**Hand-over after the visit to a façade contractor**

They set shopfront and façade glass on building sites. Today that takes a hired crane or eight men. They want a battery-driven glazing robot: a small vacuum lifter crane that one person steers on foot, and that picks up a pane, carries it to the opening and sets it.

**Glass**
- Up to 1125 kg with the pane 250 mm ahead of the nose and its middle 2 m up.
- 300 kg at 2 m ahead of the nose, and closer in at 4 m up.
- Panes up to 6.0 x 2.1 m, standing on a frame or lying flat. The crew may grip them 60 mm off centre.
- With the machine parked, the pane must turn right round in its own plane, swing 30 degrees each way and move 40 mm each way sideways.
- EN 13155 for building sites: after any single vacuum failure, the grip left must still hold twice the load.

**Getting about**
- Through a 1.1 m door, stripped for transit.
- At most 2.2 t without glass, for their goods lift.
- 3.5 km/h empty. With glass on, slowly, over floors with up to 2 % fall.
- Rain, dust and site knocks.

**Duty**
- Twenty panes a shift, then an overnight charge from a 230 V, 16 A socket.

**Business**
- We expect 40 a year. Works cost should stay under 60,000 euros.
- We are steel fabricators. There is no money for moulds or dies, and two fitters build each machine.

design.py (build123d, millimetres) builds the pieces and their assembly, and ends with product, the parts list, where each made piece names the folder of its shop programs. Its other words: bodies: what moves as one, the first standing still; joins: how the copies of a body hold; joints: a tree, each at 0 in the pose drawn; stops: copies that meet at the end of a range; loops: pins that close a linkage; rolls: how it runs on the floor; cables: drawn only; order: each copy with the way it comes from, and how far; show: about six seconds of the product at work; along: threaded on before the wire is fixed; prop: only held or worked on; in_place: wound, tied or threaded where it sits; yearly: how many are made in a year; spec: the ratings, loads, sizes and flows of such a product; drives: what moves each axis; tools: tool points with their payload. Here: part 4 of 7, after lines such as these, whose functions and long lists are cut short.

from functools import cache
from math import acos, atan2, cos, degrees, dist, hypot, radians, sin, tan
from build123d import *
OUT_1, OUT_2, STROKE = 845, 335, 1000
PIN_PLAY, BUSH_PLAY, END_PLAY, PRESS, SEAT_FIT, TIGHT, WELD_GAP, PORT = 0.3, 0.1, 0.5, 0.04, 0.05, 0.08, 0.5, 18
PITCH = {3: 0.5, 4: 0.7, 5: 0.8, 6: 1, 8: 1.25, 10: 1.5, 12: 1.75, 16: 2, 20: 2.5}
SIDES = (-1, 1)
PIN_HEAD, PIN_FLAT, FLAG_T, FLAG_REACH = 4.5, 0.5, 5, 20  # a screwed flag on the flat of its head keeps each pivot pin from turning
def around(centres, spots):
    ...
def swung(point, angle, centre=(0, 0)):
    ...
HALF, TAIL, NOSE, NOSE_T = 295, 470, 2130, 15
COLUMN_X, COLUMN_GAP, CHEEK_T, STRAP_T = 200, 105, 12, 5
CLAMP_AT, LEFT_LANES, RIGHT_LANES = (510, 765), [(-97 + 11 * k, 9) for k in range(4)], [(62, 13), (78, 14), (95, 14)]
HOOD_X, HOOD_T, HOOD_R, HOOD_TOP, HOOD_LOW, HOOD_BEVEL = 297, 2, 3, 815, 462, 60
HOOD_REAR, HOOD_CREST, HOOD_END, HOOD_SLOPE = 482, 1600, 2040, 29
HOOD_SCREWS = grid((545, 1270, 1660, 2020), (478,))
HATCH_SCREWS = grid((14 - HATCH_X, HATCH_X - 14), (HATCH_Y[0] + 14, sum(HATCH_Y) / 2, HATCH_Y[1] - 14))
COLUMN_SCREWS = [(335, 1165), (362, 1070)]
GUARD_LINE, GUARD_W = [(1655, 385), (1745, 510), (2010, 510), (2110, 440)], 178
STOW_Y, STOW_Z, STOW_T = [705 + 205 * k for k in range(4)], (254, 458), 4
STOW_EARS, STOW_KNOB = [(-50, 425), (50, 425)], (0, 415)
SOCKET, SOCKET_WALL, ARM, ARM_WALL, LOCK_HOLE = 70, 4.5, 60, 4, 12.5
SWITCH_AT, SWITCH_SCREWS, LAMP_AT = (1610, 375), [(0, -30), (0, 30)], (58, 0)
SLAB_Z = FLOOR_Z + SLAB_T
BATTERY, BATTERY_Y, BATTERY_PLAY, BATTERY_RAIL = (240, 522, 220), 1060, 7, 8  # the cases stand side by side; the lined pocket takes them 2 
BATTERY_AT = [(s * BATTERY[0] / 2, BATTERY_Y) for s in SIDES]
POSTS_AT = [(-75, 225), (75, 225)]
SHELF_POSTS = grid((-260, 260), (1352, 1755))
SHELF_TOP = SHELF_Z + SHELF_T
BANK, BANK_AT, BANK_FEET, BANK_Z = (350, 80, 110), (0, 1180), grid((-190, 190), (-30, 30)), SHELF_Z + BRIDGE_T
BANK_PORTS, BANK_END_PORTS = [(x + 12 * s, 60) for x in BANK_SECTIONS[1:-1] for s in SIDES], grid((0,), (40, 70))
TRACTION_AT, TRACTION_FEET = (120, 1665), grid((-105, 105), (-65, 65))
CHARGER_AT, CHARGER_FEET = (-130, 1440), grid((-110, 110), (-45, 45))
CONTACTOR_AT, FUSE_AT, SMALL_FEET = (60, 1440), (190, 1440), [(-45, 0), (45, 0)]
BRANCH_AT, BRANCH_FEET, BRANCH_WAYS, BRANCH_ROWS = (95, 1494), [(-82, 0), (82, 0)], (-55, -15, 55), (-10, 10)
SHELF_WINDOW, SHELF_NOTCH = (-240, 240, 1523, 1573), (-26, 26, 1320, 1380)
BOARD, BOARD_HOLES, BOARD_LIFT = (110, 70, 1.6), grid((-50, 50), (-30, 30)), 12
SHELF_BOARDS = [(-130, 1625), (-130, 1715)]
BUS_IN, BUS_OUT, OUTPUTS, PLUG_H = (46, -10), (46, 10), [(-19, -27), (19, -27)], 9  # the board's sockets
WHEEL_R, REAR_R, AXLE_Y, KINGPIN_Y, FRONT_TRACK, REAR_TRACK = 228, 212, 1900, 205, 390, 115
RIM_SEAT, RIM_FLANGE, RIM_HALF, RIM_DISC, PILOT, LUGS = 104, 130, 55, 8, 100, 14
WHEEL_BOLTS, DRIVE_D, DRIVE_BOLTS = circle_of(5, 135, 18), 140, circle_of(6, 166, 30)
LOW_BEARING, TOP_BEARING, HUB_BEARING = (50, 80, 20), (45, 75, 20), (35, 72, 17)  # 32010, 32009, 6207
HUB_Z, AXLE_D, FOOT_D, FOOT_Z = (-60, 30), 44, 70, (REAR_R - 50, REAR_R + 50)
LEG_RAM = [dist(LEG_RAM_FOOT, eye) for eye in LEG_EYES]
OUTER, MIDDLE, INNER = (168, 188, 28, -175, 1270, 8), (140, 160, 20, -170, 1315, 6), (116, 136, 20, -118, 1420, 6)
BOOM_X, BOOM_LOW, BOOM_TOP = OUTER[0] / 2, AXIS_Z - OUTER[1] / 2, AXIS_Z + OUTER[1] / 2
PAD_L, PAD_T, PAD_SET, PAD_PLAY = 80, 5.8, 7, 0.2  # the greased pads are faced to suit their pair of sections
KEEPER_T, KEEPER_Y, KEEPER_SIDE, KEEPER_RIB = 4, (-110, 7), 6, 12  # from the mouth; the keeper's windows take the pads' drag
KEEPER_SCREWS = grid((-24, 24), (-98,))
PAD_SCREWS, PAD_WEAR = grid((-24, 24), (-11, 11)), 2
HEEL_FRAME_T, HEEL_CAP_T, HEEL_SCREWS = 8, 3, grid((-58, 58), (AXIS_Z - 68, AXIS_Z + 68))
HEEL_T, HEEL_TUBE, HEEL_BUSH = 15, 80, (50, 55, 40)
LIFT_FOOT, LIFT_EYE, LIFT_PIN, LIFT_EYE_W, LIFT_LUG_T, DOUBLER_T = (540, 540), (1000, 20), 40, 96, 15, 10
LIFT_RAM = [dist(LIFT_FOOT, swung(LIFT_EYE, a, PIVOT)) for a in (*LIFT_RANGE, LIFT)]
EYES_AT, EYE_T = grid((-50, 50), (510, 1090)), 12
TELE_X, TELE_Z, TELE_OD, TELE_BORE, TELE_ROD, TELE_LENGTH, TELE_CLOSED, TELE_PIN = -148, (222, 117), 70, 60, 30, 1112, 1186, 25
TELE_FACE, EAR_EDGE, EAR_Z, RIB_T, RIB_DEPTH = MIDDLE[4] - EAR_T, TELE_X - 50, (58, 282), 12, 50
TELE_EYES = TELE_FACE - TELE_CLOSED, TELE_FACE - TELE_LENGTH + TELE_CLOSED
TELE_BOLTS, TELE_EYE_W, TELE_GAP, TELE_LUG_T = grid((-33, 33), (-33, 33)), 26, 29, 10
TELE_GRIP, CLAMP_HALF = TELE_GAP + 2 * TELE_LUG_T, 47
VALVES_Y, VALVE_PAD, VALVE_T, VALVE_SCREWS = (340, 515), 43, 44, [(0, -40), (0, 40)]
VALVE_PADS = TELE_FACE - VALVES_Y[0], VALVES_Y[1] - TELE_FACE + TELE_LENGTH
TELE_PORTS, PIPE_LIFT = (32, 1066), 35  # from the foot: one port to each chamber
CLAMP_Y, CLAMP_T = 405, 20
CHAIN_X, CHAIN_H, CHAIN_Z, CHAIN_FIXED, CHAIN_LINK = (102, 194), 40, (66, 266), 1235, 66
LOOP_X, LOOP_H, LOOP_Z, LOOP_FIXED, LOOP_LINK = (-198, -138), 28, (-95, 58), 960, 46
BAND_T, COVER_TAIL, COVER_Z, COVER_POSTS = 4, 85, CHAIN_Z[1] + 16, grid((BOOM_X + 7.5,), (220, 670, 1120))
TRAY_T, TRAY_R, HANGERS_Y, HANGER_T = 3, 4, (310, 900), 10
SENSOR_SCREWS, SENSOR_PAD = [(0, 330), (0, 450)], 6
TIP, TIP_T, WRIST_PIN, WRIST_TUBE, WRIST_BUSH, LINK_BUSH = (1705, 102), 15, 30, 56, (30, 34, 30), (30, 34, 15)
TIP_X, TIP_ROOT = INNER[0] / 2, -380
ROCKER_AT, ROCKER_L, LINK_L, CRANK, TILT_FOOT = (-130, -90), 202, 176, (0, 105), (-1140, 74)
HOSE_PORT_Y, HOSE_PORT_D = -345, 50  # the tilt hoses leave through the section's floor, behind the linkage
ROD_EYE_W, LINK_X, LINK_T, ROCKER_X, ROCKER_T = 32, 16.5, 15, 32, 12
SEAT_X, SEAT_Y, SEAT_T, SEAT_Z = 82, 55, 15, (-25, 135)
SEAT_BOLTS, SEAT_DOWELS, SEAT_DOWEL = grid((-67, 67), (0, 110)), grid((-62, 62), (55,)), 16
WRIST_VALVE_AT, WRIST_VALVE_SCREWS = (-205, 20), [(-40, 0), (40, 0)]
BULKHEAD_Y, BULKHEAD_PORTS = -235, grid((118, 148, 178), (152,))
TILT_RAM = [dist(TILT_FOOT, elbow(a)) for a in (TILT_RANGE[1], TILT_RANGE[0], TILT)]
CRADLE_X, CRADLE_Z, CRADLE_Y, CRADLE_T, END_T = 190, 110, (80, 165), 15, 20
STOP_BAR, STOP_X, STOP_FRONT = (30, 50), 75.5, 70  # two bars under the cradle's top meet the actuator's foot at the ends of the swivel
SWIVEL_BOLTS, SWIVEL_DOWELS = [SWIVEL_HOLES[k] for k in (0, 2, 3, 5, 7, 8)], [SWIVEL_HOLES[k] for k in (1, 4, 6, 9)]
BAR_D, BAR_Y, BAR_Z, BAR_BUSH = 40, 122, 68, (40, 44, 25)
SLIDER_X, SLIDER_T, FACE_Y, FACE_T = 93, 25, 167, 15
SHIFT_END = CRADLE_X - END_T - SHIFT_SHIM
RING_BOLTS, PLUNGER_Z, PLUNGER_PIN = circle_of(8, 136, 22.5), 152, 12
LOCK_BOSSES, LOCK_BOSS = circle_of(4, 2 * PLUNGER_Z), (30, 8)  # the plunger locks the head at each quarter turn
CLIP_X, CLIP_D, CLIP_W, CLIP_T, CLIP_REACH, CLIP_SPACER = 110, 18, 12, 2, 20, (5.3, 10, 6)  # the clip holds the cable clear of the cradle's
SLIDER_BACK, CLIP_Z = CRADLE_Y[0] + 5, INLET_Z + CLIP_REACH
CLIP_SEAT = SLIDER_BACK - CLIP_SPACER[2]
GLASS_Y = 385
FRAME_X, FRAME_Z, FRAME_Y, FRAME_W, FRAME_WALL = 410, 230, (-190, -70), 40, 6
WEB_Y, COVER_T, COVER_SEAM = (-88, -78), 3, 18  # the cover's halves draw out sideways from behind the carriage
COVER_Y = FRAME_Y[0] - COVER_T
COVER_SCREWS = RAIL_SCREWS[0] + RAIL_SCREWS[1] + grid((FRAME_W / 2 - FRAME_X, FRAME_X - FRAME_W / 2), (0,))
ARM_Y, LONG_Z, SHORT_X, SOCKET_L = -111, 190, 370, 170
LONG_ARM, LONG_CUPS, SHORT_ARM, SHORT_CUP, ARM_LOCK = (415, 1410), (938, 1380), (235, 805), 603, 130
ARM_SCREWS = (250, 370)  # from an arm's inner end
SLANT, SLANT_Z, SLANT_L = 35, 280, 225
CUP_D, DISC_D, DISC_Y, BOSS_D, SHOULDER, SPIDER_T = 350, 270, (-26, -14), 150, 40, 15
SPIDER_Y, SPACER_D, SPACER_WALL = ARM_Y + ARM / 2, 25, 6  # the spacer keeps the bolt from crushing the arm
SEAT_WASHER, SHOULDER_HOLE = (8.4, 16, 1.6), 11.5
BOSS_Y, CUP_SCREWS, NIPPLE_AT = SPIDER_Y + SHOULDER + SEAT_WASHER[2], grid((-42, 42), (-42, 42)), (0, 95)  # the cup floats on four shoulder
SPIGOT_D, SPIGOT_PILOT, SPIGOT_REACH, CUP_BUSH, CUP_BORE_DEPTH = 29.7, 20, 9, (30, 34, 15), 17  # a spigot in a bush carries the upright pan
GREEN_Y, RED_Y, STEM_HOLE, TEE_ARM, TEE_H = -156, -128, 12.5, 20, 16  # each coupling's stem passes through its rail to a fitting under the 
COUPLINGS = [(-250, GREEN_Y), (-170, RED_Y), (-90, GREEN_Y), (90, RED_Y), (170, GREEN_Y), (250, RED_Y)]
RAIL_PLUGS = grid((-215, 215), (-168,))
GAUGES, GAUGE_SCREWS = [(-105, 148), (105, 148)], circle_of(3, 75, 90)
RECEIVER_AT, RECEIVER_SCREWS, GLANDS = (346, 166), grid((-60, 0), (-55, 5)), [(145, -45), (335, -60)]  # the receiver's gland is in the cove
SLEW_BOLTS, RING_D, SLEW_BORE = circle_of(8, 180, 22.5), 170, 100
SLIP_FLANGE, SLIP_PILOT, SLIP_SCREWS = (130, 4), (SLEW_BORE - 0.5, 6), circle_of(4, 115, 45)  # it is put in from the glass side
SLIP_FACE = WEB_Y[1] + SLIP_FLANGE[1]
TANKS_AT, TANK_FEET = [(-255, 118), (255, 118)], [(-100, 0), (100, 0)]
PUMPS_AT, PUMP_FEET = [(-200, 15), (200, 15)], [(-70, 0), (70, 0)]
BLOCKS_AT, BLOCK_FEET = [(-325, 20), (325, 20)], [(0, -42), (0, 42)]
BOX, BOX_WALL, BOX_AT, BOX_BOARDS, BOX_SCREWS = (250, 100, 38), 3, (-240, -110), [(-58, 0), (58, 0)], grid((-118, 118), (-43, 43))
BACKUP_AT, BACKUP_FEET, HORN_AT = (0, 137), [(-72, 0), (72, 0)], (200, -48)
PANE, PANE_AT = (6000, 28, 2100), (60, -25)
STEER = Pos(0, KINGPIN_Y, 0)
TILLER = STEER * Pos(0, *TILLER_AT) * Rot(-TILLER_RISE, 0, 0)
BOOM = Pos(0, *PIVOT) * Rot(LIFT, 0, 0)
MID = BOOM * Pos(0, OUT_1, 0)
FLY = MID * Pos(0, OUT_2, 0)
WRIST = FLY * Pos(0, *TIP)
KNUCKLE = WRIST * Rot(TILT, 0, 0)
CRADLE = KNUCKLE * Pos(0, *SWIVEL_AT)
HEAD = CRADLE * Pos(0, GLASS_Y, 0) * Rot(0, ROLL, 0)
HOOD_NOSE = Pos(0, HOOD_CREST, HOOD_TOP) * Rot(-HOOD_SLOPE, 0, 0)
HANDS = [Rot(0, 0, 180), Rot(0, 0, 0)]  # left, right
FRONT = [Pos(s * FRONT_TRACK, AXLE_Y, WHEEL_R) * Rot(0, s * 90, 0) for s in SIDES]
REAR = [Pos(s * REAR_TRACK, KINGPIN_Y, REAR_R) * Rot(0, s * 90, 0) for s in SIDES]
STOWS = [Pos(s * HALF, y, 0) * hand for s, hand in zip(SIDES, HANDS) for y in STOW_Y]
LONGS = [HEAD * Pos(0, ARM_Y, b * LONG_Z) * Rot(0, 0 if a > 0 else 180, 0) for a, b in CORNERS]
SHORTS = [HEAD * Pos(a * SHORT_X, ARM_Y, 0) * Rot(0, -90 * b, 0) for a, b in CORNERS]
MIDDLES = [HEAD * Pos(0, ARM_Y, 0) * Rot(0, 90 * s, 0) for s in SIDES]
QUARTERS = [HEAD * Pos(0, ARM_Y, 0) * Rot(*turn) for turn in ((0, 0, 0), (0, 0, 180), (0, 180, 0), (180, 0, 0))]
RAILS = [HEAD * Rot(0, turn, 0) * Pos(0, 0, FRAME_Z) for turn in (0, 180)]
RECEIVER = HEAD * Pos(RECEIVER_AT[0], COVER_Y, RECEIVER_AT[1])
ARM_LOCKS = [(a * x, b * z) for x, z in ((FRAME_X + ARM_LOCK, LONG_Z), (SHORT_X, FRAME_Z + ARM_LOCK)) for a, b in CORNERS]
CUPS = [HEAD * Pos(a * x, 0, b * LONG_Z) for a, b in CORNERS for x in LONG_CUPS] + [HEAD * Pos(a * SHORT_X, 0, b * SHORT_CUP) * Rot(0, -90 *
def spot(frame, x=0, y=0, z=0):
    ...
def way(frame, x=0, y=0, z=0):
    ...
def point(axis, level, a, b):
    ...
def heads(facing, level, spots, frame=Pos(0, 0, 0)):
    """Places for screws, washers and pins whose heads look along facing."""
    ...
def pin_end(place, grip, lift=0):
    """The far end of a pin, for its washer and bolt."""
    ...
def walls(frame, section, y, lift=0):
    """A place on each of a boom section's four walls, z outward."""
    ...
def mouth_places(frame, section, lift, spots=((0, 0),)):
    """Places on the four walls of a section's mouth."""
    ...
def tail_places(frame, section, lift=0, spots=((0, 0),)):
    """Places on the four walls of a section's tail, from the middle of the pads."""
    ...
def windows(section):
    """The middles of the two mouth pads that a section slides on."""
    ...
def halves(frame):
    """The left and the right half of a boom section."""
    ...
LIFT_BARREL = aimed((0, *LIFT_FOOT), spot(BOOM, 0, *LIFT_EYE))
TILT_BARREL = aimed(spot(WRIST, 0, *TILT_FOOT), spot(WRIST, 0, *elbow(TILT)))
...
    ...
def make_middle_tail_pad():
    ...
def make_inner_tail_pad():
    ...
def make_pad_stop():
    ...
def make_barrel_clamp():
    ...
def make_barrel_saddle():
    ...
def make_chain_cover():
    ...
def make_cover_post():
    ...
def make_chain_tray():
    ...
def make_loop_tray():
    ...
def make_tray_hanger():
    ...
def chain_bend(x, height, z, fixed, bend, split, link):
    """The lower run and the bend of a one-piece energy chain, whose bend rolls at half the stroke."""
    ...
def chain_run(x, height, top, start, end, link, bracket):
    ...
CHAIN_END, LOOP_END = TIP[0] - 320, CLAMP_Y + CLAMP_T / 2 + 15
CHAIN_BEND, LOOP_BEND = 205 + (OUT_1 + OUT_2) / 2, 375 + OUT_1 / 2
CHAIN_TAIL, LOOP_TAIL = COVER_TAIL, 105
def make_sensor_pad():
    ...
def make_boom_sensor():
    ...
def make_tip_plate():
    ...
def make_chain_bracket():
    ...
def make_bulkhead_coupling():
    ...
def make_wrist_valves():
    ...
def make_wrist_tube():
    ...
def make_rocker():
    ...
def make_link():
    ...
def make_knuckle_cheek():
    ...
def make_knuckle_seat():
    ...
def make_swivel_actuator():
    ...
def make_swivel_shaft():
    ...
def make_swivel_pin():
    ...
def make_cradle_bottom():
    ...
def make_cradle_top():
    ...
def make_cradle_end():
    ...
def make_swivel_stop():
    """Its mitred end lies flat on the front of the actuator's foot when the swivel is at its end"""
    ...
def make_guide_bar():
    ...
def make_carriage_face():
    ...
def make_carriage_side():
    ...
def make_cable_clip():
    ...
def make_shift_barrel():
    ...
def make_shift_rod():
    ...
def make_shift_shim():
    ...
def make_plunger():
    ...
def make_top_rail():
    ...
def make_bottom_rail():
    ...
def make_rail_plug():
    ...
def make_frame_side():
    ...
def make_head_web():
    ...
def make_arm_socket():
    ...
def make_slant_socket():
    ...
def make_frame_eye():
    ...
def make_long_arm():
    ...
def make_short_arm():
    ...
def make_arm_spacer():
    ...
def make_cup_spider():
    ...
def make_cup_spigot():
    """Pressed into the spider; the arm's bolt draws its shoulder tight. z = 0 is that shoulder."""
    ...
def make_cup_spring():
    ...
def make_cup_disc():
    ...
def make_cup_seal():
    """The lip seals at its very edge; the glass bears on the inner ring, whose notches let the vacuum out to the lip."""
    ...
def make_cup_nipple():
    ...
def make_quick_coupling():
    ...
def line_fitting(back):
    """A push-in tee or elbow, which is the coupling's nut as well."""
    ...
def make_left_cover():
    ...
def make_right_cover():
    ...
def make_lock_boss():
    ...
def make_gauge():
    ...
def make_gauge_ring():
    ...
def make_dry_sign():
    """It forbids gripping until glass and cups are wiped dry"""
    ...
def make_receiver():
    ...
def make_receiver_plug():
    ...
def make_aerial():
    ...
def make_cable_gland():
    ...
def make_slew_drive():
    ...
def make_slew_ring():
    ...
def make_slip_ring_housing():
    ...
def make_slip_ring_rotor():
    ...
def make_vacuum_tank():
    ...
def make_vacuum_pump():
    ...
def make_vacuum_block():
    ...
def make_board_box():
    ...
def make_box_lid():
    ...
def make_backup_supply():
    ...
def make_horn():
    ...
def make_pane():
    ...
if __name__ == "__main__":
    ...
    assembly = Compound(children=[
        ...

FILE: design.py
        *[at * button_screw(6, 16) for at in heads("+x", HALF + 6, around([SWITCH_AT], SWITCH_SCREWS))],  # Button screw M6x16
        Location() * make_shelf(),  # Shelf-1
        *[at * hex_bolt(8, 16) for at in heads("+z", SHELF_TOP, SHELF_POSTS)],  # Bolt M8x16
        Pos(*TRACTION_AT, SHELF_TOP) * make_traction_controller(),  # Traction controller-1
        Pos(*CHARGER_AT, SHELF_TOP) * make_charger(),  # Charger-1
        Pos(*CONTACTOR_AT, SHELF_TOP) * switchgear(70),  # Contactor-1
        Pos(*FUSE_AT, SHELF_TOP) * switchgear(30),  # Main fuse-1
        Pos(*BRANCH_AT, SHELF_TOP) * make_branch_fuses(),  # Branch fuses-1
        *[at * cap_screw(5, 12) for at in heads("+z", SHELF_TOP + 6, around([TRACTION_AT], TRACTION_FEET) + around([CHARGER_AT], CHARGER_FEET) + around([CONTACTOR_AT, FUSE_AT], SMALL_FEET) + around([BRANCH_AT], BRANCH_FEET))],  # Cap screw M5x12
        *[at * make_standoff() for at in heads("+z", SHELF_TOP, around(SHELF_BOARDS, BOARD_HOLES))],  # Standoff
        *[at * make_output_board() for at in heads("+z", SHELF_TOP + BOARD_LIFT, SHELF_BOARDS)],  # Output board
        *[at * cap_screw(3, 6) for at in heads("+z", SHELF_TOP + BOARD_LIFT + BOARD[2], around(SHELF_BOARDS, BOARD_HOLES))],  # Cap screw M3x6
        # Lift cylinder, stowage sockets
        LIFT_BARREL * make_lift_barrel(),  # Lift barrel-1
        LIFT_BARREL * Pos(0, 0, LIFT_RAM[2]) * make_lift_rod(),  # Lift rod-1
        *[at * make_column_pin() for at in COLUMN_PINS[:1]],  # Column pin
        *[at * washer(17.5, 56, 5) for at in [pin_end(place, 2 * COLUMN_X) for place in COLUMN_PINS[:1]]],  # Wide washer M16
        *[at * hex_bolt(16, 35) for at in [pin_end(place, 2 * COLUMN_X, 5) for place in COLUMN_PINS[:1]]],  # Bolt M16x35
        *[at * make_stow_plate() for at in STOWS],  # Stow plate
        *[at * make_stow_tube() for at in STOWS],  # Stow tube
        *[at * make_stow_knob() for at in [heads("+x", STOW_T + SOCKET, [STOW_KNOB], stow)[0] for stow in STOWS]],  # Stow knob
        *[at * hex_bolt(8, 16) for at in heads("-x", -HALF - STOW_T, around([(y, 0) for y in STOW_Y], STOW_EARS))],  # Bolt M8x16
        *[at * hex_bolt(8, 16) for at in heads("+x", HALF + STOW_T, around([(y, 0) for y in STOW_Y], STOW_EARS))],  # Bolt M8x16
        # Wheels
        *[at * make_rear_hub() for at in REAR],  # Rear hub
        *[at * bearing_ring(HUB_BEARING, False) for at in [wheel * Pos(0, 0, z) for wheel in REAR for z in (HUB_Z[0], HUB_Z[1] - HUB_BEARING[2])]],  # Hub bearing inner
        *[at * bearing_ring(HUB_BEARING, True) for at in [wheel * Pos(0, 0, z) for wheel in REAR for z in (HUB_Z[0], HUB_Z[1] - HUB_BEARING[2])]],  # Hub bearing outer
        *[at * make_hub_spacer() for at in [wheel * Pos(0, 0, HUB_Z[0] + HUB_BEARING[2]) for wheel in REAR]],  # Hub spacer
        *[at * washer(13.5, 44, 4) for at in [wheel * Pos(0, 0, HUB_Z[1]) for wheel in REAR]],  # Wide washer M12
        *[at * hex_bolt(12, 25) for at in [wheel * Pos(0, 0, HUB_Z[1] + 4) for wheel in REAR]],  # Bolt M12x25
        *[at * tyre(WHEEL_R, 164) for at in FRONT],  # Front tyre
        *[at * make_rim() for at in FRONT],  # Front rim
        *[at * tyre(REAR_R, 152) for at in REAR],  # Rear tyre
        *[at * make_rim() for at in REAR],  # Rear rim
        *[at * hex_bolt(12, 25) for at in [place for wheel in FRONT + REAR for place in heads("+z", RIM_DISC, WHEEL_BOLTS, wheel)]],  # Bolt M12x25
        # Boom
        *[at * make_outer_tube() for at in halves(BOOM)],  # Outer tube
        BOOM * make_outer_collar(),  # Outer collar-1
        BOOM * make_heel_frame(),  # Heel frame-1
        BOOM * make_heel_cap(),  # Heel cap-1
        *[at * button_screw(6, 10) for at in heads("-y", OUTER[3] - HEEL_FRAME_T - HEEL_CAP_T, HEEL_SCREWS, BOOM)],  # Button screw M6x10
        BOOM * make_sensor_pad(),  # Sensor pad-1
        *[at * make_heel_cheek() for at in [BOOM * Pos(x, 0, 0) for x in (-BOOM_X - HEEL_T, BOOM_X)]],  # Heel cheek
        BOOM * Pos(0.5 - COLUMN_GAP, 0, 0) * Rot(0, 90, 0) * make_heel_tube(),  # Heel tube-1
        BOOM * make_doubler(),  # Doubler-1
        *[at * make_lift_lug() for at in [BOOM * Pos(x, 0, 0) for x in (-LIFT_EYE_W / 2 - 1 - LIFT_LUG_T, LIFT_EYE_W / 2 + 1)]],  # Lift lug
        *[at * make_lifting_eye() for at in [BOOM * Pos(*place, BOOM_TOP) for place in EYES_AT]],  # Lifting eye
        *[at * make_boom_lug() for at in [BOOM * Pos(0, TELE_EYES[0], TELE_Z[0] + z) for z in (-TELE_GAP / 2 - TELE_LUG_T, TELE_GAP / 2)]],  # Boom lug
        BOOM * make_chain_tray(),  # Chain tray-1
        BOOM * make_chain_cover(),  # Chain cover-1
        *[at * make_cover_post() for at in [BOOM * Pos(*place, 0) for place in COVER_POSTS]],  # Cover post
        *[at * make_tray_hanger() for at in [BOOM * Pos(0, y, 0) for y in HANGERS_Y]],  # Tray hanger
        BOOM * make_loop_tray(),  # Loop tray-1
        *[at * bush(*HEEL_BUSH) for at in [BOOM * Rot(0, 90 * s, 0) * Pos(0, 0, COLUMN_GAP - 0.5 - HEEL_BUSH[2]) for s in SIDES]],  # Bush 50x40
        *[at * make_middle_tube() for at in halves(MID)],  # Middle tube
        MID * make_middle_collar(),  # Middle collar-1
        *[at * make_collar_rib() for at in [MID * Pos(0, 0, z) for z in (EAR_Z[0] + 2, EAR_Z[1] - 2 - RIB_T)]],  # Collar rib
        MID * make_middle_tail_frame(),  # Middle tail frame-1
        *[at * make_pad_stop() for at in tail_places(MID, MIDDLE, 0, PAD_STOPS)],  # Pad stop
        *[at * make_middle_tail_pad() for at in tail_places(MID, MIDDLE)],  # Middle tail pad
        *[at * sunk_screw(5, 8) for at in tail_places(MID, MIDDLE, PAD_T - PAD_WEAR, PAD_SCREWS)],  # Sunk screw M5x8
        *[at * make_outer_keeper() for at in mouth_places(BOOM, OUTER, -OUTER[5] - KEEPER_T)],  # Outer keeper
        *[at * make_outer_mouth_pad() for at in mouth_places(BOOM, OUTER, -OUTER[5] - PAD_T, windows(MIDDLE))],  # Outer mouth pad
        *[at * sunk_screw(8, 12) for at in mouth_places(BOOM, OUTER, 0, KEEPER_SCREWS)],  # Sunk screw M8x12
        halves(FLY)[0] * make_inner_tube(),  # Inner tube-1
        halves(FLY)[1] * make_inner_tube_right(),  # Inner tube right-1
        FLY * make_inner_tail_frame(),  # Inner tail frame-1
        *[at * make_pad_stop() for at in tail_places(FLY, INNER, 0, PAD_STOPS)],  # Pad stop
        walls(FLY, INNER, TIP[0] + HOSE_PORT_Y)[2] * grommet(HOSE_PORT_D, INNER[5], HOSE_PORT_D - 8),  # Grommet 50x6-1
        *[at * make_anchor_boss() for at in heads("-x", -TIP_X, [TILT_FOOT], WRIST) + heads("+x", TIP_X, [TILT_FOOT], WRIST)],  # Anchor boss
        *[at * make_tip_plate() for at in [WRIST * Pos(x, 0, 0) for x in (-TIP_X - TIP_T, TIP_X)]],  # Tip plate
        *[at * make_tip_lug() for at in [FLY * Pos(0, TELE_EYES[1], TELE_Z[1] + z) for z in (-TELE_GAP / 2 - TELE_LUG_T, TELE_GAP / 2)]],  # Tip lug
        WRIST * make_chain_bracket(),  # Chain bracket-1
        TILT_BARREL * make_tilt_barrel(),  # Tilt barrel-1
        TILT_BARREL * Pos(0, 0, TILT_RAM[2]) * make_tilt_rod(),  # Tilt rod-1
        ANCHOR * make_anchor_pin(),  # Anchor pin-1
        pin_end(ANCHOR, ANCHOR_GRIP) * make_end_washer(),  # End washer-1
        pin_end(ANCHOR, ANCHOR_GRIP, 5) * sunk_screw(6, 16),  # Sunk screw M6x16-1
        *[at * make_inner_tail_pad() for at in tail_places(FLY, INNER)],  # Inner tail pad
        *[at * sunk_screw(5, 8) for at in tail_places(FLY, INNER, PAD_T - PAD_WEAR, PAD_SCREWS)],  # Sunk screw M5x8
        *[at * make_middle_keeper() for at in mouth_places(MID, MIDDLE, -MIDDLE[5] - KEEPER_T)],  # Middle keeper
        *[at * make_middle_mouth_pad() for at in mouth_places(MID, MIDDLE, -MIDDLE[5] - PAD_T, windows(INNER))],  # Middle mouth pad
        *[at * sunk_screw(8, 10) for at in mouth_places(MID, MIDDLE, 0, KEEPER_SCREWS)],  # Sunk screw M8x10
        MID * make_barrel_saddle(),  # Barrel saddle-1
        TELE_BARRELS[0] * telescope_barrel(0, 15, VALVE_PADS[0]),  # First barrel-1
        TELE_BARRELS[0] * Pos(0, 0, TELE_CLOSED + OUT_1) * make_telescope_rod(),  # First rod-1
        TELE_BARRELS[1] * telescope_barrel(TELE_LENGTH, -15, VALVE_PADS[1]),  # Second barrel-1
        TELE_BARRELS[1] * Pos(0, 0, TELE_CLOSED + OUT_2) * make_telescope_rod(),  # Second rod-1
        MID * make_barrel_clamp(),  # Barrel clamp-1
        *[at * cap_screw(10, 60) for at in heads("-x", TELE_X - CLAMP_HALF, [(CLAMP_Y + CLAMP_T / 2, sum(TELE_Z) / 2)], MID)],  # Cap screw M10x60
        *[at * make_holding_valve() for at in heads("-x", TELE_X - VALVE_PAD, zip(VALVES_Y, TELE_Z), MID)],  # Holding valve
        *[at * cap_screw(8, 55) for at in heads("-x", TELE_X - VALVE_PAD - VALVE_T, [(y + along, z) for y, z in zip(VALVES_Y, TELE_Z) for _, along in VALVE_SCREWS], MID)],  # Cap screw M8x55
        *[at * cap_screw(10, 30) for at in heads("+y", MIDDLE[4], around([(TELE_X, z) for z in TELE_Z], TELE_BOLTS), MID)],  # Cap screw M10x30
        *[at * make_telescope_pin() for at in TELE_PINS],  # Telescope pin
        BOOM * make_boom_sensor(),  # Boom sensor-1
        *[at * button_screw(5, 10) for at in heads("-z", BOOM_LOW - SENSOR_PAD - 5, SENSOR_SCREWS, BOOM)],  # Button screw M5x10
        *[at * make_column_pin() for at in COLUMN_PINS[1:]],  # Column pin
        *[at * washer(17.5, 56, 5) for at in [pin_end(place, 2 * COLUMN_X) for place in COLUMN_PINS[1:]]],  # Wide washer M16
        *[at * hex_bolt(16, 35) for at in [pin_end(place, 2 * COLUMN_X, 5) for place in COLUMN_PINS[1:]]],  # Bolt M16x35
        *[at * make_lift_pin() for at in LIFT_PINS],  # Lift pin
        *[at * washer(17.5, 56, 5) for at in [pin_end(place, LIFT_EYE_W + 2 + 2 * LIFT_LUG_T) for place in LIFT_PINS]],  # Wide washer M16
        *[at * hex_bolt(16, 35) for at in [pin_end(place, LIFT_EYE_W + 2 + 2 * LIFT_LUG_T, 5) for place in LIFT_PINS]],  # Bolt M16x35

        BOOM * chain_bend(CHAIN_X, CHAIN_H, CHAIN_Z, CHAIN_FIXED, CHAIN_BEND, CHAIN_TAIL + OUT_1 + OUT_2 + 20, CHAIN_LINK),  # Boom chain-1
        FLY * chain_run(CHAIN_X, CHAIN_H, CHAIN_Z[1], CHAIN_TAIL, CHAIN_END, CHAIN_LINK, CHAIN_Z[1] - CHAIN_H),  # Boom chain run-1
        *[at * button_screw(6, 16) for at in heads("+z", CHAIN_Z[0] + 6, [(sum(CHAIN_X) / 2, CHAIN_FIXED - 15)], BOOM)],  # Button screw M6x16
        *[at * nut(6, 10, 5.2, 1.8) for at in heads("-z", CHAIN_Z[0] - TRAY_T, [(sum(CHAIN_X) / 2, CHAIN_FIXED - 15)], BOOM)],  # Lock nut M6
        BOOM * chain_bend(LOOP_X, LOOP_H, LOOP_Z, LOOP_FIXED, LOOP_BEND, LOOP_TAIL + OUT_1 + 20, LOOP_LINK),  # Loop chain-1
        MID * chain_run(LOOP_X, LOOP_H, LOOP_Z[1], LOOP_TAIL, LOOP_END, LOOP_LINK, LOOP_Z[1] - 6),  # Loop chain run-1
        *[at * button_screw(6, 16) for at in heads("+z", LOOP_Z[0] + 6, [(sum(LOOP_X) / 2, LOOP_FIXED - 15)], BOOM)],  # Button screw M6x16
        *[at * nut(6, 10, 5.2, 1.8) for at in heads("-z", LOOP_Z[0] - TRAY_T, [(sum(LOOP_X) / 2, LOOP_FIXED - 15)], BOOM)],  # Lock nut M6
        *[at * button_screw(6, 12) for at in heads("+z", CHAIN_Z[1] - CHAIN_H + 6, [(sum(CHAIN_X) / 2, CHAIN_END - 15)], FLY)],  # Button screw M6x12
        *[at * button_screw(6, 16) for at in heads("-z", LOOP_Z[1] - 6, [(sum(LOOP_X) / 2, LOOP_END - 15)], MID)],  # Button screw M6x16
        # Hood: it lifts over the tyres and draws off forward
        Location() * make_hood_shell(),  # Hood shell-1
        HOOD_NOSE * make_hood_nose(),  # Hood nose-1
        Location() * make_hood_front(),  # Hood front-1
        Location() * make_hood_sill(),  # Hood sill-1
        *[at * make_hood_end() for at in [Pos(0, HOOD_REAR + HOOD_T / 2, 0) * hand for hand in HANDS]],  # Hood end
        *[at * make_mudguard() for at in [Pos(x, 0, 0) for x in (-HOOD_X - GUARD_W, HOOD_X)]],  # Mudguard
        *[at * make_hatch_bar() for at in [Pos(x, 0, 0) for x, _ in HATCH_SCREWS[:2]]],  # Hatch bar
        *[at * button_screw(6, 12) for at in heads("-x", -HOOD_X, HOOD_SCREWS)],  # Button screw M6x12
        *[at * button_screw(6, 12) for at in heads("+x", HOOD_X, HOOD_SCREWS)],  # Button screw M6x12
        Location() * make_hood_hatch(),  # Hood hatch-1
        *[at * button_screw(5, 10) for at in heads("+z", HOOD_TOP + HOOD_T, HATCH_SCREWS)],  # Button screw M5x10
        *[at * button_screw(6, 12) for at in heads("+z", COVER_Z, COVER_POSTS, BOOM)],  # Button screw M6x12
        # Wrist
        *[at * make_bulkhead_coupling() for at in heads("+y", BULKHEAD_Y, BULKHEAD_PORTS[:1], WRIST)],  # Bulkhead plug
        *[at * make_bulkhead_coupling() for at in heads("+y", BULKHEAD_Y, BULKHEAD_PORTS[1:], WRIST)],  # Bulkhead coupling
        heads("+x", TIP_X + TIP_T, [WRIST_VALVE_AT], WRIST)[0] * Rot(0, 0, 90) * make_wrist_valves(),  # Wrist valves-1
        *[at * cap_screw(8, 55) for at in heads("+x", TIP_X + TIP_T + 45, around([WRIST_VALVE_AT], WRIST_VALVE_SCREWS), WRIST)],  # Cap screw M8x55
        ROCKER * Pos(0.5 - TIP_X, 0, 0) * Rot(0, 90, 0) * make_wrist_tube(),  # Wrist tube-1
        *[at * make_rocker() for at in [ROCKER * Pos(x, 0, 0) for x in (-ROCKER_X - ROCKER_T, ROCKER_X)]],  # Rocker
        *[at * bush(*WRIST_BUSH) for at in [ROCKER * Rot(0, 90 * s, 0) * Pos(0, 0, TIP_X - 0.5 - WRIST_BUSH[2]) for s in SIDES]],  # Bush 30x30
        *[at * make_tip_pin() for at in TIP_PINS[:1]],  # Tip pin
        *[at * washer(11, 34, 3) for at in [pin_end(place, 2 * (TIP_X + TIP_T)) for place in TIP_PINS[:1]]],  # Wide washer M10
        *[at * hex_bolt(10, 20) for at in [pin_end(place, 2 * (TIP_X + TIP_T), 3) for place in TIP_PINS[:1]]],  # Bolt M10x20
        *[at * make_link() for at in [LINK * Pos(x, 0, 0) for x in (-LINK_X - LINK_T, LINK_X)]],  # Link
        *[at * bush(*LINK_BUSH) for at in [place for x in (-LINK_X - LINK_T, LINK_X) for place in heads("+x", x, [(0, 0), (0, LINK_L)], LINK)]],  # Bush 30x15
        *[at * make_link_pin() for at in LINK_PINS[:1]],  # Link pin
        *[at * washer(11, 34, 3) for at in [pin_end(place, 2 * (ROCKER_X + ROCKER_T)) for place in LINK_PINS[:1]]],  # Wide washer M10
        *[at * hex_bolt(10, 20) for at in [pin_end(place, 2 * (ROCKER_X + ROCKER_T), 3) for place in LINK_PINS[:1]]],  # Bolt M10x20
        KNUCKLE * Pos(0.5 - TIP_X, 0, 0) * Rot(0, 90, 0) * make_wrist_tube(),  # Wrist tube-2
        *[at * make_knuckle_cheek() for at in [KNUCKLE * Pos(x, 0, 0) for x in (-ROCKER_X - ROCKER_T, ROCKER_X)]],  # Knuckle cheek
        KNUCKLE * make_knuckle_seat(),  # Knuckle seat-1
        *[at * bush(*WRIST_BUSH) for at in [KNUCKLE * Rot(0, 90 * s, 0) * Pos(0, 0, TIP_X - 0.5 - WRIST_BUSH[2]) for s in SIDES]],  # Bush 30x30
        CRADLE * make_swivel_actuator(),  # Swivel actuator-1
        CRADLE * make_swivel_shaft(),  # Swivel shaft-1
        *[at * cap_screw(12, 35) for at in heads("-y", SEAT_Y, SEAT_BOLTS, KNUCKLE)],  # Cap screw M12x35
        *[at * dowel(SEAT_DOWEL, 40) for at in heads("+y", SEAT_Y, SEAT_DOWELS, KNUCKLE)],  # Seat dowel
        *[at * make_tip_pin() for at in TIP_PINS[1:]],  # Tip pin
        *[at * washer(11, 34, 3) for at in [pin_end(place, 2 * (TIP_X + TIP_T)) for place in TIP_PINS[1:]]],  # Wide washer M10
        *[at * hex_bolt(10, 20) for at in [pin_end(place, 2 * (TIP_X + TIP_T), 3) for place in TIP_PINS[1:]]],  # Bolt M10x20
        *[at * make_link_pin() for at in LINK_PINS[1:]],  # Link pin
        *[at * washer(11, 34, 3) for at in [pin_end(place, 2 * (ROCKER_X + ROCKER_T)) for place in LINK_PINS[1:]]],  # Wide washer M10
        *[at * hex_bolt(10, 20) for at in [pin_end(place, 2 * (ROCKER_X + ROCKER_T), 3) for place in LINK_PINS[1:]]],  # Bolt M10x20
        CRADLE * Pos(0, 0, -CRADLE_Z - CRADLE_T) * make_cradle_bottom(),  # Cradle bottom-1
        CRADLE * Pos(0, 0, CRADLE_Z) * make_cradle_top(),  # Cradle top-1
        *[at * make_cradle_end() for at in [CRADLE * Rot(0, turn, 0) * Pos(CRADLE_X - END_T, 0, 0) for turn in (180, 0)]],  # Cradle end
        *[at * make_swivel_stop() for at in [CRADLE * Pos(0, 0, CRADLE_Z - STOP_BAR[1] / 2) * Rot(0, turn, 0) for turn in (180, 0)]],  # Swivel stop
        *[at * make_swivel_pin() for at in heads("+z", CRADLE_Z + CRADLE_T, [(0, 0)], CRADLE)],  # Swivel pin
        *[at * washer(17.5, 56, 5) for at in [pin_end(place, 2 * (CRADLE_Z + CRADLE_T)) for place in heads("+z", CRADLE_Z + CRADLE_T, [(0, 0)], CRADLE)]],  # Wide washer M16
        *[at * hex_bolt(16, 35) for at in [pin_end(place, 2 * (CRADLE_Z + CRADLE_T), 5) for place in heads("+z", CRADLE_Z + CRADLE_T, [(0, 0)], CRADLE)]],  # Bolt M16x35
        *[at * hex_bolt(12, 30) for at in heads("-z", -CRADLE_Z - CRADLE_T, SWIVEL_BOLTS, CRADLE)],  # Bolt M12x30
        *[at * dowel(12, 30) for at in heads("+z", -CRADLE_Z - CRADLE_T, SWIVEL_DOWELS, CRADLE)],  # Dowel
        # Head
        RAILS[0] * make_top_rail(),  # Top rail-1
        *[at * make_frame_side() for at in [HEAD * Rot(0, 90 * s, 0) * Pos(0, 0, FRAME_X) for s in SIDES]],  # Frame side
        RAILS[1] * make_bottom_rail(),  # Bottom rail-1
        HEAD * make_head_web(),  # Head web-1
        *[at * make_arm_socket() for at in [place * Pos(FRAME_X, 0, 0) for place in LONGS]],  # Arm socket
        *[at * make_arm_socket() for at in [place * Pos(FRAME_Z, 0, 0) for place in SHORTS + MIDDLES]],  # Arm socket
        *[at * make_slant_socket() for at in [quarter * Pos(SHORT_X + SOCKET / 2, 0, SLANT_Z) * Rot(0, -SLANT, 0) for quarter in QUARTERS]],  # Slant socket
        *[at * make_frame_eye() for at in [quarter * Pos(FRAME_X, 0, LONG_Z - SOCKET / 2) * Rot(180, 0, 0) for quarter in QUARTERS]],  # Frame eye
        *[at * line_fitting(TEE_ARM) for at in TEES],  # Line tee
        *[at * line_fitting(0) for at in ELBOWS],  # Line elbow
        HEAD * make_slew_drive(),  # Slew drive-1
        CRADLE * Pos(0, GLASS_Y, 0) * make_slew_ring(),  # Slew ring-1
        *[at * hex_bolt(10, 25) for at in heads("+y", WEB_Y[1], SLEW_BOLTS, HEAD)],  # Bolt M10x25
        *[at * make_vacuum_tank() for at in heads("-y", WEB_Y[0], TANKS_AT, HEAD)],  # Vacuum tank
        *[at * make_vacuum_pump() for at in [place * hand for place, hand in zip(heads("-y", WEB_Y[0], PUMPS_AT, HEAD), HANDS)]],  # Vacuum pump
        *[at * make_vacuum_block() for at in heads("-y", WEB_Y[0], BLOCKS_AT, HEAD)],  # Vacuum block
        *[at * make_horn() for at in heads("-y", WEB_Y[0], [HORN_AT], HEAD)],  # Horn
        *[at * cap_screw(6, 12) for at in heads("-y", WEB_Y[0] - 4, around(TANKS_AT, TANK_FEET) + around(PUMPS_AT, PUMP_FEET) + around(BLOCKS_AT, BLOCK_FEET) + around([BACKUP_AT], BACKUP_FEET), HEAD)],  # Cap screw M6x12
        *[at * make_backup_supply() for at in heads("-y", WEB_Y[0], [BACKUP_AT], HEAD)],  # Backup supply
        BOARD_BOX * make_board_box(),  # Board box-1
        *[at * make_standoff() for at in heads("+z", BOX_WALL, around(BOX_BOARDS, BOARD_HOLES), BOARD_BOX)],  # Standoff
        *[at * make_output_board() for at in heads("+z", BOX_WALL + BOARD_LIFT, BOX_BOARDS, BOARD_BOX)],  # Output board
        *[at * cap_screw(3, 6) for at in heads("+z", BOX_WALL + BOARD_LIFT + BOARD[2], around(BOX_BOARDS, BOARD_HOLES), BOARD_BOX)],  # Cap screw M3x6
        BOARD_BOX * make_box_lid(),  # Box lid-1
        *[at * button_screw(4, 12) for at in heads("+z", BOX[2] + BOX_WALL, BOX_SCREWS, BOARD_BOX)],  # Button screw M4x12
        *[at * make_quick_coupling() for at in [place for rail in RAILS for place in heads("+z", 0, COUPLINGS, rail)]],  # Quick coupling
        *[at * make_rail_plug() for at in heads("+z", 0, RAIL_PLUGS, RAILS[0])],  # Rail plug
        HEAD * make_left_cover(),  # Left cover-1
        *[at * make_lock_boss() for at in heads("-y", COVER_Y, LOCK_BOSSES, HEAD)],  # Lock boss
        HEAD * Pos(GAUGES[0][0], COVER_Y, GAUGES[0][1]) * make_gauge(),  # Green gauge-1
        HEAD * Pos(GAUGES[0][0], COVER_Y, GAUGES[0][1]) * make_gauge_ring(),  # Green ring-1
        HEAD * make_dry_sign(),  # Dry sign-1
        *[at * button_screw(3, 6) for at in heads("-y", COVER_Y - 3, around([GAUGES[0]], GAUGE_SCREWS), HEAD)],  # Button screw M3x6
        HEAD * make_right_cover(),  # Right cover-1
        HEAD * Pos(GAUGES[1][0], COVER_Y, GAUGES[1][1]) * make_gauge(),  # Red gauge-1
        HEAD * Pos(GAUGES[1][0], COVER_Y, GAUGES[1][1]) * make_gauge_ring(),  # Red ring-1
        *[at * button_screw(3, 6) for at in heads("-y", COVER_Y - 3, around([GAUGES[1]], GAUGE_SCREWS), HEAD)],  # Button screw M3x6
        *[at * make_cable_gland() for at in heads("-y", WEB_Y[0], GLANDS[:1], HEAD) + heads("-y", COVER_Y, GLANDS[1:], HEAD)],  # Cable gland
        *[at * nut(20, 24, 5) for at in heads("+y", FRAME_Y[0], GLANDS[1:], HEAD)],  # Gland nut
        RECEIVER * make_receiver(),  # Receiver-1
        RECEIVER * make_receiver_plug(),  # Receiver plug-1
        RECEIVER * Pos(0, -52, 82) * make_aerial(),  # Aerial-1
        *[at * button_screw(4, 12) for at in heads("+y", FRAME_Y[0], around([RECEIVER_AT], RECEIVER_SCREWS), HEAD)],  # Button screw M4x12
        *[at * button_screw(6, 10) for at in heads("-y", COVER_Y, COVER_SCREWS, HEAD)],  # Button screw M6x10
        CRADLE * make_carriage_face(),  # Carriage face-1
        *[at * make_carriage_side() for at in [CRADLE * Pos(x, 0, 0) for x in (-SLIDER_X - SLIDER_T, SLIDER_X)]],  # Carriage side
        *[at * bush(*BAR_BUSH) for at in [place for x in (-SLIDER_X - SLIDER_T, SLIDER_X) for place in heads("+x", x, [(BAR_Y, s * BAR_Z) for s in SIDES], CRADLE)]],  # Bush 40x25
        *[at * make_plunger() for at in heads("-y", FACE_Y, [(0, PLUNGER_Z)], CRADLE)],  # Plunger
        *[at * cap_screw(12, 35) for at in heads("-y", FACE_Y, RING_BOLTS, CRADLE)],  # Cap screw M12x35
        CRADLE * Pos(0, GLASS_Y, 0) * make_slip_ring_housing(),  # Slip ring housing-1
        HEAD * make_slip_ring_rotor(),  # Slip ring rotor-1
        *[at * cap_screw(5, 12) for at in heads("+y", SLIP_FACE, SLIP_SCREWS, HEAD)],  # Cap screw M5x12
        *[at * washer(*CLIP_SPACER) for at in heads("-y", SLIDER_BACK, [(CLIP_X, CLIP_Z)], CRADLE)],  # Clip spacer
        CRADLE * Pos(CLIP_X, 0, 0) * make_cable_clip(),  # Cable clip-1
        *[at * cap_screw(5, 16) for at in heads("-y", CLIP_SEAT - CLIP_T, [(CLIP_X, CLIP_Z)], CRADLE)],  # Cap screw M5x16
        CRADLE * Pos(0, BAR_Y, 0) * make_shift_barrel(),  # Shift barrel-1
        CRADLE * Pos(0, BAR_Y, 0) * make_shift_rod(),  # Shift rod-1
        *[at * make_shift_shim() for at in heads("-x", -SHIFT_END, [(BAR_Y, 0)], CRADLE) + heads("+x", SHIFT_END, [(BAR_Y, 0)], CRADLE)],  # Shift shim
        *[at * make_guide_bar() for at in heads("+x", 0, [(BAR_Y, s * BAR_Z) for s in SIDES], CRADLE)],  # Guide bar
        *[at * washer(17.5, 56, 5) for at in heads("-x", -CRADLE_X, [(BAR_Y, s * BAR_Z) for s in SIDES], CRADLE) + heads("+x", CRADLE_X, [(BAR_Y, s * BAR_Z) for s in SIDES], CRADLE)],  # Wide washer M16
        *[at * hex_bolt(16, 35) for at in heads("-x", -CRADLE_X - 5, [(BAR_Y, s * BAR_Z) for s in SIDES], CRADLE)],  # Bolt M16x35
        *[at * sunk_screw(12, 40) for at in heads("-x", -CRADLE_X, [(BAR_Y, 0)], CRADLE)],  # Sunk screw M12x40
        *[at * hex_bolt(16, 35) for at in heads("+x", CRADLE_X + 5, [(BAR_Y, s * BAR_Z) for s in SIDES], CRADLE)],  # Bolt M16x35
        *[at * sunk_screw(12, 40) for at in heads("+x", CRADLE_X, [(BAR_Y, 0)], CRADLE)],  # Sunk screw M12x40
        # Arms and cups
        *[at * make_long_arm() for at in LONGS],  # Long arm
        *[at * make_short_arm() for at in SHORTS],  # Short arm
        *[at * make_arm_spacer() for at in CUPS],  # Arm spacer
        *[at * hex_bolt(6, 10) for at in [place * Pos(span[0] + x, 0, ARM / 2) for places, span in ((LONGS, LONG_ARM), (SHORTS, SHORT_ARM)) for place in places for x in ARM_SCREWS]],  # Bolt M6x10
        *[at * hex_bolt(12, 90) for at in heads("-y", ARM_Y - SOCKET / 2, ARM_LOCKS, HEAD)],  # Bolt M12x90
        *[at * nut(12, 18, 10.8, 3.2) for at in heads("+y", ARM_Y + SOCKET / 2, ARM_LOCKS, HEAD)],  # Lock nut M12
        *[at * make_cup_disc() for at in CUPS],  # Cup disc
        *[at * make_cup_seal() for at in CUPS],  # Cup seal
        *[at * make_cup_nipple() for at in [heads("-y", DISC_Y[0], [NIPPLE_AT], cup)[0] for cup in CUPS]],  # Cup nipple
        *[at * bush(*CUP_BUSH) for at in [heads("+y", BOSS_Y, [(0, 0)], cup)[0] for cup in CUPS]],  # Bush 30x15
        *[at * washer(*SEAT_WASHER) for at in [place for cup in CUPS for place in heads("-y", BOSS_Y, CUP_SCREWS, cup)]],  # Washer M8
        *[at * make_cup_spring() for at in [place for cup in CUPS for place in heads("-y", SPIDER_Y + SHOULDER, CUP_SCREWS, cup)]],  # Cup spring
        *[at * make_cup_spider() for at in CUPS],  # Cup spider
        *[at * make_cup_spigot() for at in [heads("+y", SPIDER_Y + SPIDER_T, [(0, 0)], cup)[0] for cup in CUPS]],  # Cup spigot
        *[at * make_shoulder_screw() for at in [place for cup in CUPS for place in heads("-y", SPIDER_Y, CUP_SCREWS, cup)]],  # Shoulder screw
        *[at * hex_bolt(12, 90) for at in [heads("-y", ARM_Y - ARM / 2, [(0, 0)], cup)[0] for cup in CUPS]],  # Bolt M12x90
        HEAD * Pos(PANE_AT[0], 0, PANE_AT[1]) * make_pane(),  # Pane-1
        # Pin keepers
        *[at * make_leg_flag() for at in NOSE_PLACES + LEG_PINS],  # Leg flag
        *[at * make_column_flag() for at in COLUMN_PINS],  # Column flag
        *[at * make_lift_flag() for at in LIFT_PINS],  # Lift flag
        *[at * make_wrist_flag() for at in TIP_PINS + LINK_PINS],  # Wrist flag
        *[at * button_screw(6, 16) for at in [place * Pos(d / 2 + FLAG_REACH, 0, FLAG_T) for d, places in FLAGS for place in places]],  # Flag screw
        *[at * washer(11, 34, 3) for at in [pin_end(place, TELE_GRIP) for place in TELE_PINS]],  # Wide washer M10
        *[at * hex_bolt(10, 20) for at in [pin_end(place, TELE_GRIP, 3) for place in TELE_PINS]],  # Bolt M10x20
        *[at * button_screw(8, 16) for at in heads("-x", -COLUMN_X, COLUMN_SCREWS) + heads("+x", COLUMN_X, COLUMN_SCREWS)],  # Button screw M8x16
    ])


def copies(name, first, last):
    return [f"{name}-{k}" for k in range(first, last + 1)]


def tapped(axis, start, end, d, spots=((0, 0),), male=False, pitch=None):
    return [{"male": male, "d": d, "pitch": pitch or PITCH[d], "from": point(axis, start, *at), "to": point(axis, end, *at)} for at in spots]


def tail_pads(section, screws_before):
    """The steps that screw a pad to each wall of a section's tail."""
    return [{"put": put, "from": way(wall, z=1), "travel": 20} for k, wall in enumerate(walls(BOOM, OUTER, 0))
            for put in ([f"{section} tail pad-{k + 1}"], copies("Sunk screw M5x8", screws_before + 4 * k + 1, screws_before + 4 * k + 4))]


def pad_stops(before):
    """The steps that weld two stops to each wall of a section's tail."""
    return [{"put": copies("Pad stop", before + 2 * k + 1, before + 2 * k + 2), "from": way(wall, z=1), "travel": 20} for k, wall in enumerate(walls(BOOM, OUTER, 0))]


def mouth_pads(section, screw):
    """The steps that slide a keeper with its two pads into each side of a section's mouth, and screw it fast."""
    return [step for k, wall in enumerate(walls(BOOM, OUTER, 0)) for step in (
        {"group": f"{section.lower()} keeper {k + 1}", "steps": [
            {"put": [f"{section} keeper-{k + 1}"]},
            {"put": copies(f"{section} mouth pad", 2 * k + 1, 2 * k + 2), "from": way(wall, z=-1), "travel": 10}]},
        {"put": [f"@{section.lower()} keeper {k + 1}"], "path": [way(BOOM, y=RIB_DEPTH + 10 - KEEPER_Y[0]), way(wall, z=300)]},
        {"put": copies(screw, 2 * k + 1, 2 * k + 2), "from": way(wall, z=1), "travel": 20})]


def stow_steps(k):
    out = [SIDES[k > len(STOW_Y)], 0, 0]
    return [{"group": f"stowage socket {k}", "steps": [{"put": [f"Stow plate-{k}"]}, {"put": [f"Stow tube-{k}"], "from": [0, 0, 1], "travel": 220}]},
            {"put": [f"@stowage socket {k}"], "from": out, "travel": 100}]


def cup_steps(k):
    def four(name):
        return copies(name, 4 * k - 3, 4 * k)

    back, front = way(HEAD, y=-1), way(HEAD, y=1)
    return [{"group": f"cup {k}", "steps": [
        {"put": [f"Cup disc-{k}"]},
        {"put": [f"Cup seal-{k}"], "from": front, "travel": 40},
        {"put": [f"Cup nipple-{k}", f"Bush 30x15-{k + 4}", *four("Washer M8")], "from": back, "travel": 40},
        {"put": four("Cup spring"), "from": back, "travel": 40},
        {"group": f"spider {k}", "steps": [{"put": [f"Cup spider-{k}"]}, {"put": [f"Cup spigot-{k}"], "from": front, "travel": 30}]},
        {"put": [f"@spider {k}"], "from": back, "travel": 50},
        {"put": four("Shoulder screw"), "from": back, "travel": 70},
    ]}, {"put": [f"@cup {k}"], "from": front, "travel": 60}]


def hinge(name, on, moves, frame, axis, **more):
    return {"name": name, "type": "hinge", "on": on, "moves": moves, "at": spot(frame), "axis": axis, **more}


def slide(name, on, moves, frame, axis, low, high):
    return {"name": name, "type": "slide", "on": on, "moves": moves, "at": spot(frame), "axis": axis, "range": [low, high]}


def piston_stops(joint, low, high, barrel_copy, rod_copy):
    return [{"joint": joint, "at": end, "between": [rod_copy, barrel_copy]} for end in (low, high)]


RED, GREY = "#d3101f paint", "#474d55 paint"
S355, S700, S235, DC01, C45, CRMO = "structural steel S355", "structural steel S700MC", "mild steel S235", "steel DC01", "steel C45", "alloy steel 42CrMo4"
ACROSS = (1, 0, 0)
MIDDLE_HALVES, INNER_HALVES = copies("Middle tube", 1, 2), ["Inner tube-1", "Inner tube right-1"]
HAND_NAMES = list(enumerate(("left", "right")))
LIFT_ROD, TILT_ROD, LEG_ROD = [(shut - drawn, out - drawn) for shut, out, drawn in (LIFT_RAM, TILT_RAM, LEG_RAM)]

# ---- Hoses and cables
def carried(body, frame):
    return lambda *corners: [(body, Vector(spot(frame, *corner))) for corner in corners]

def run(d, finish, marks, r=None):
    """A hose or cable through corners, each rounded to r or to what there is room for."""
    legs = [b[1] - a[1] for a, b in zip(marks, marks[1:])]
    turns = [0, *[tan(radians(u.get_angle(v)) / 2) for u, v in zip(legs, legs[1:])], 0]
    room = [leg.length / max(a + b, 1e-6) for leg, a, b in zip(legs, turns, turns[1:])]
    through = [(*marks[0], legs[0])]
    for k, (body, corner) in enumerate(marks[1:-1]):
        reach = turns[k + 1] * min(r or 5 * d, room[k], room[k + 1])
        through += [(body, corner + leg.normalized() * reach * s, leg) for s, leg in zip(SIDES, legs[k:])]
    through.append((*marks[-1], legs[-1]))
    apart = through[:1] + [b for a, b in zip(through, through[1:]) if (a[1] - b[1]).length > 0.5]
    return {"d": d, "finish": finish, "through": [[body, tuple(at), tuple(leg.normalized())] for body, at, leg in apart]}


def arch(a, b, top):
    return a, (*a[:2], top), (*b[:2], top), b


def coil(start, end, turns, phase=0, radius=None):
    plane = Plane(start, x_dir=(Vector(end) - Vector(start)).cross(Vector(0, 1, 0)), z_dir=Vector(end) - Vector(start))
    return [tuple(plane.from_local_coords((*swung(((radius or COIL_R) * 2 ** 0.5, 0), phase - 90 * k), dist(start, end) * k / (4 * turns)))) for k in range(4 * turns + 1)]


def socket(board, place):
    return (*around([SHELF_BOARDS[board]], [place])[0], SHELF_TOP + BOARD_LIFT + BOARD[2] + PLUG_H)


def from_bank(k, lane):
    """From a port on the valve bank's back, over the batteries into a lane."""
    x, z = BANK_PORTS[k]
    return bank((x, -BANK[1] / 2 - PORT, z), (x, -110, z)) + chassis((lane, 900, BANK_Z + z))


def up_the_column(lane):
    return (lane, 720, 615), (lane, CLAMP_AT[0], 615), (lane, CLAMP_AT[0], 1050)


def through_chain(x, fixed, bend, low, high, under):
    """Along the tray's underside, into a chain's fixed end and round its bend."""
    back = bend - (high - low) / 2
    return (x, 230, under), (x, fixed, under), (x, fixed, low), (x, back, low), (x, back, high)


chassis, post, tiller, boom = carried("frame", Location()), carried("steering", STEER), carried("tiller", TILLER), carried("boom", BOOM)
bank = carried("frame", Pos(*BANK_AT, BANK_Z))
middle, wrist, knuckle, carriage, head = carried("middle", MID), carried("inner", WRIST), carried("knuckle", CRADLE), carried("carriage", CRADLE), carried("head", HEAD)
BLACK, LIVE, STEEL, COLOURS, ROWS = "black rubber", "#b01818 plastic", "zinc steel", {-1: "#18a050 plastic", 1: "#d01830 plastic"}, {-1: GREEN_Y, 1: RED_Y}
LANE_Z, WINDOW_Y, COIL_R, COIL_Y = 485, sum(SHELF_WINDOW[2:]) / 2, 30, -186
MINUS, LINK_MINUS, LINK_PLUS, PLUS = [(*place, SLAB_Z + BATTERY[2] + 16) for place in around(BATTERY_AT, POSTS_AT)]
TRUNK_END, PLUG_END, SOCKET_Y = BULKHEAD_Y - 30, BULKHEAD_Y + 92, WEB_Y[0] - BOX_WALL - BOARD_LIFT - BOARD[2] - PLUG_H
LINE_Z, LEAD_Y, BACKUP_Y, PLUG_AT = FRAME_Z - FRAME_W - TEE_H, -180, WEB_Y[0] - 60, BULKHEAD_PORTS[0]
FUSED_IN, FUSED_OUT = [[(BRANCH_AT[0] + x, BRANCH_AT[1] + y, SHELF_TOP + 44) for x in BRANCH_WAYS] for y in BRANCH_ROWS]  # drives, live, charger
SUPPLY_R, SUPPLY_TURNS, MOTOR_INLET_Z = COIL_R + 6, 13, -83
SUPPLY_COIL = coil((260, -220, -40), (260, -10, 40), SUPPLY_TURNS, radius=SUPPLY_R)
SUPPLY_Y = WEB_Y[0] - 20 - SUPPLY_R, SLIP_FACE + SUPPLY_R  # under the cover, and on the web's glass side
RECEIVER_LEAD = RECEIVER_AT[0] + 56, COVER_Y - 43, RECEIVER_AT[1] - 132
VALVE_X = TELE_X - VALVE_PAD - VALVE_T / 2
VALVE_PORTS = [(VALVE_X, y + along, z - 28 - PORT) for y, z in zip(VALVES_Y, TELE_Z) for along in (-20, 20)]
WRIST_PORTS = [(TIP_X + TIP_T + x, WRIST_VALVE_AT[0] + y, WRIST_VALVE_AT[1] - 32 - PORT) for y in (-30, 0, 30) for x in (12, 33)]


def boom_trunk(k):
    x, z = BULKHEAD_PORTS[k]
    return boom(*through_chain(x, CHAIN_FIXED + 55, CHAIN_BEND, CHAIN_Z[0] + CHAIN_H / 2, CHAIN_Z[1] - CHAIN_H / 2, -12)) + wrist((x, TRUNK_END, z))


def telescope_hose(k):
    x, lane, high, (px, py, pz) = sum(LOOP_X) / 2 + 10.5 * (k - 1.5), LEFT_LANES[k][0], LOOP_Z[1] - 16, VALVE_PORTS[k]
    last = [(x, 468, high), (x, 468, -30 - 15 * (1 - k)), (px, py, -30 - 15 * (1 - k))] if k < 2 else [(x, py - 30, high - 3), (px, py, 28)]
    return run(9, BLACK, from_bank(k, lane) + chassis(*up_the_column(lane)) + boom(*through_chain(x, 1080, LOOP_BEND, LOOP_Z[0] + LOOP_H / 2, high, -150)) + middle(*last, (px, py, pz)), 61)


def telescope_pipes(k):
    """A pipe from each end of a holding valve to the port at that end of its barrel."""
    x, z = TELE_X - VALVE_PAD - PIPE_LIFT, TELE_Z[k]
    ports = sorted(TELE_FACE - (TELE_LENGTH - along if k else along) for along in TELE_PORTS)
    return [run(10, STEEL, middle((x, VALVES_Y[k] + s * (55 + PORT), z), (x, y, z), (TELE_X - VALVE_PAD - 10, y, z)), 25) for s, y in zip(SIDES, ports)]
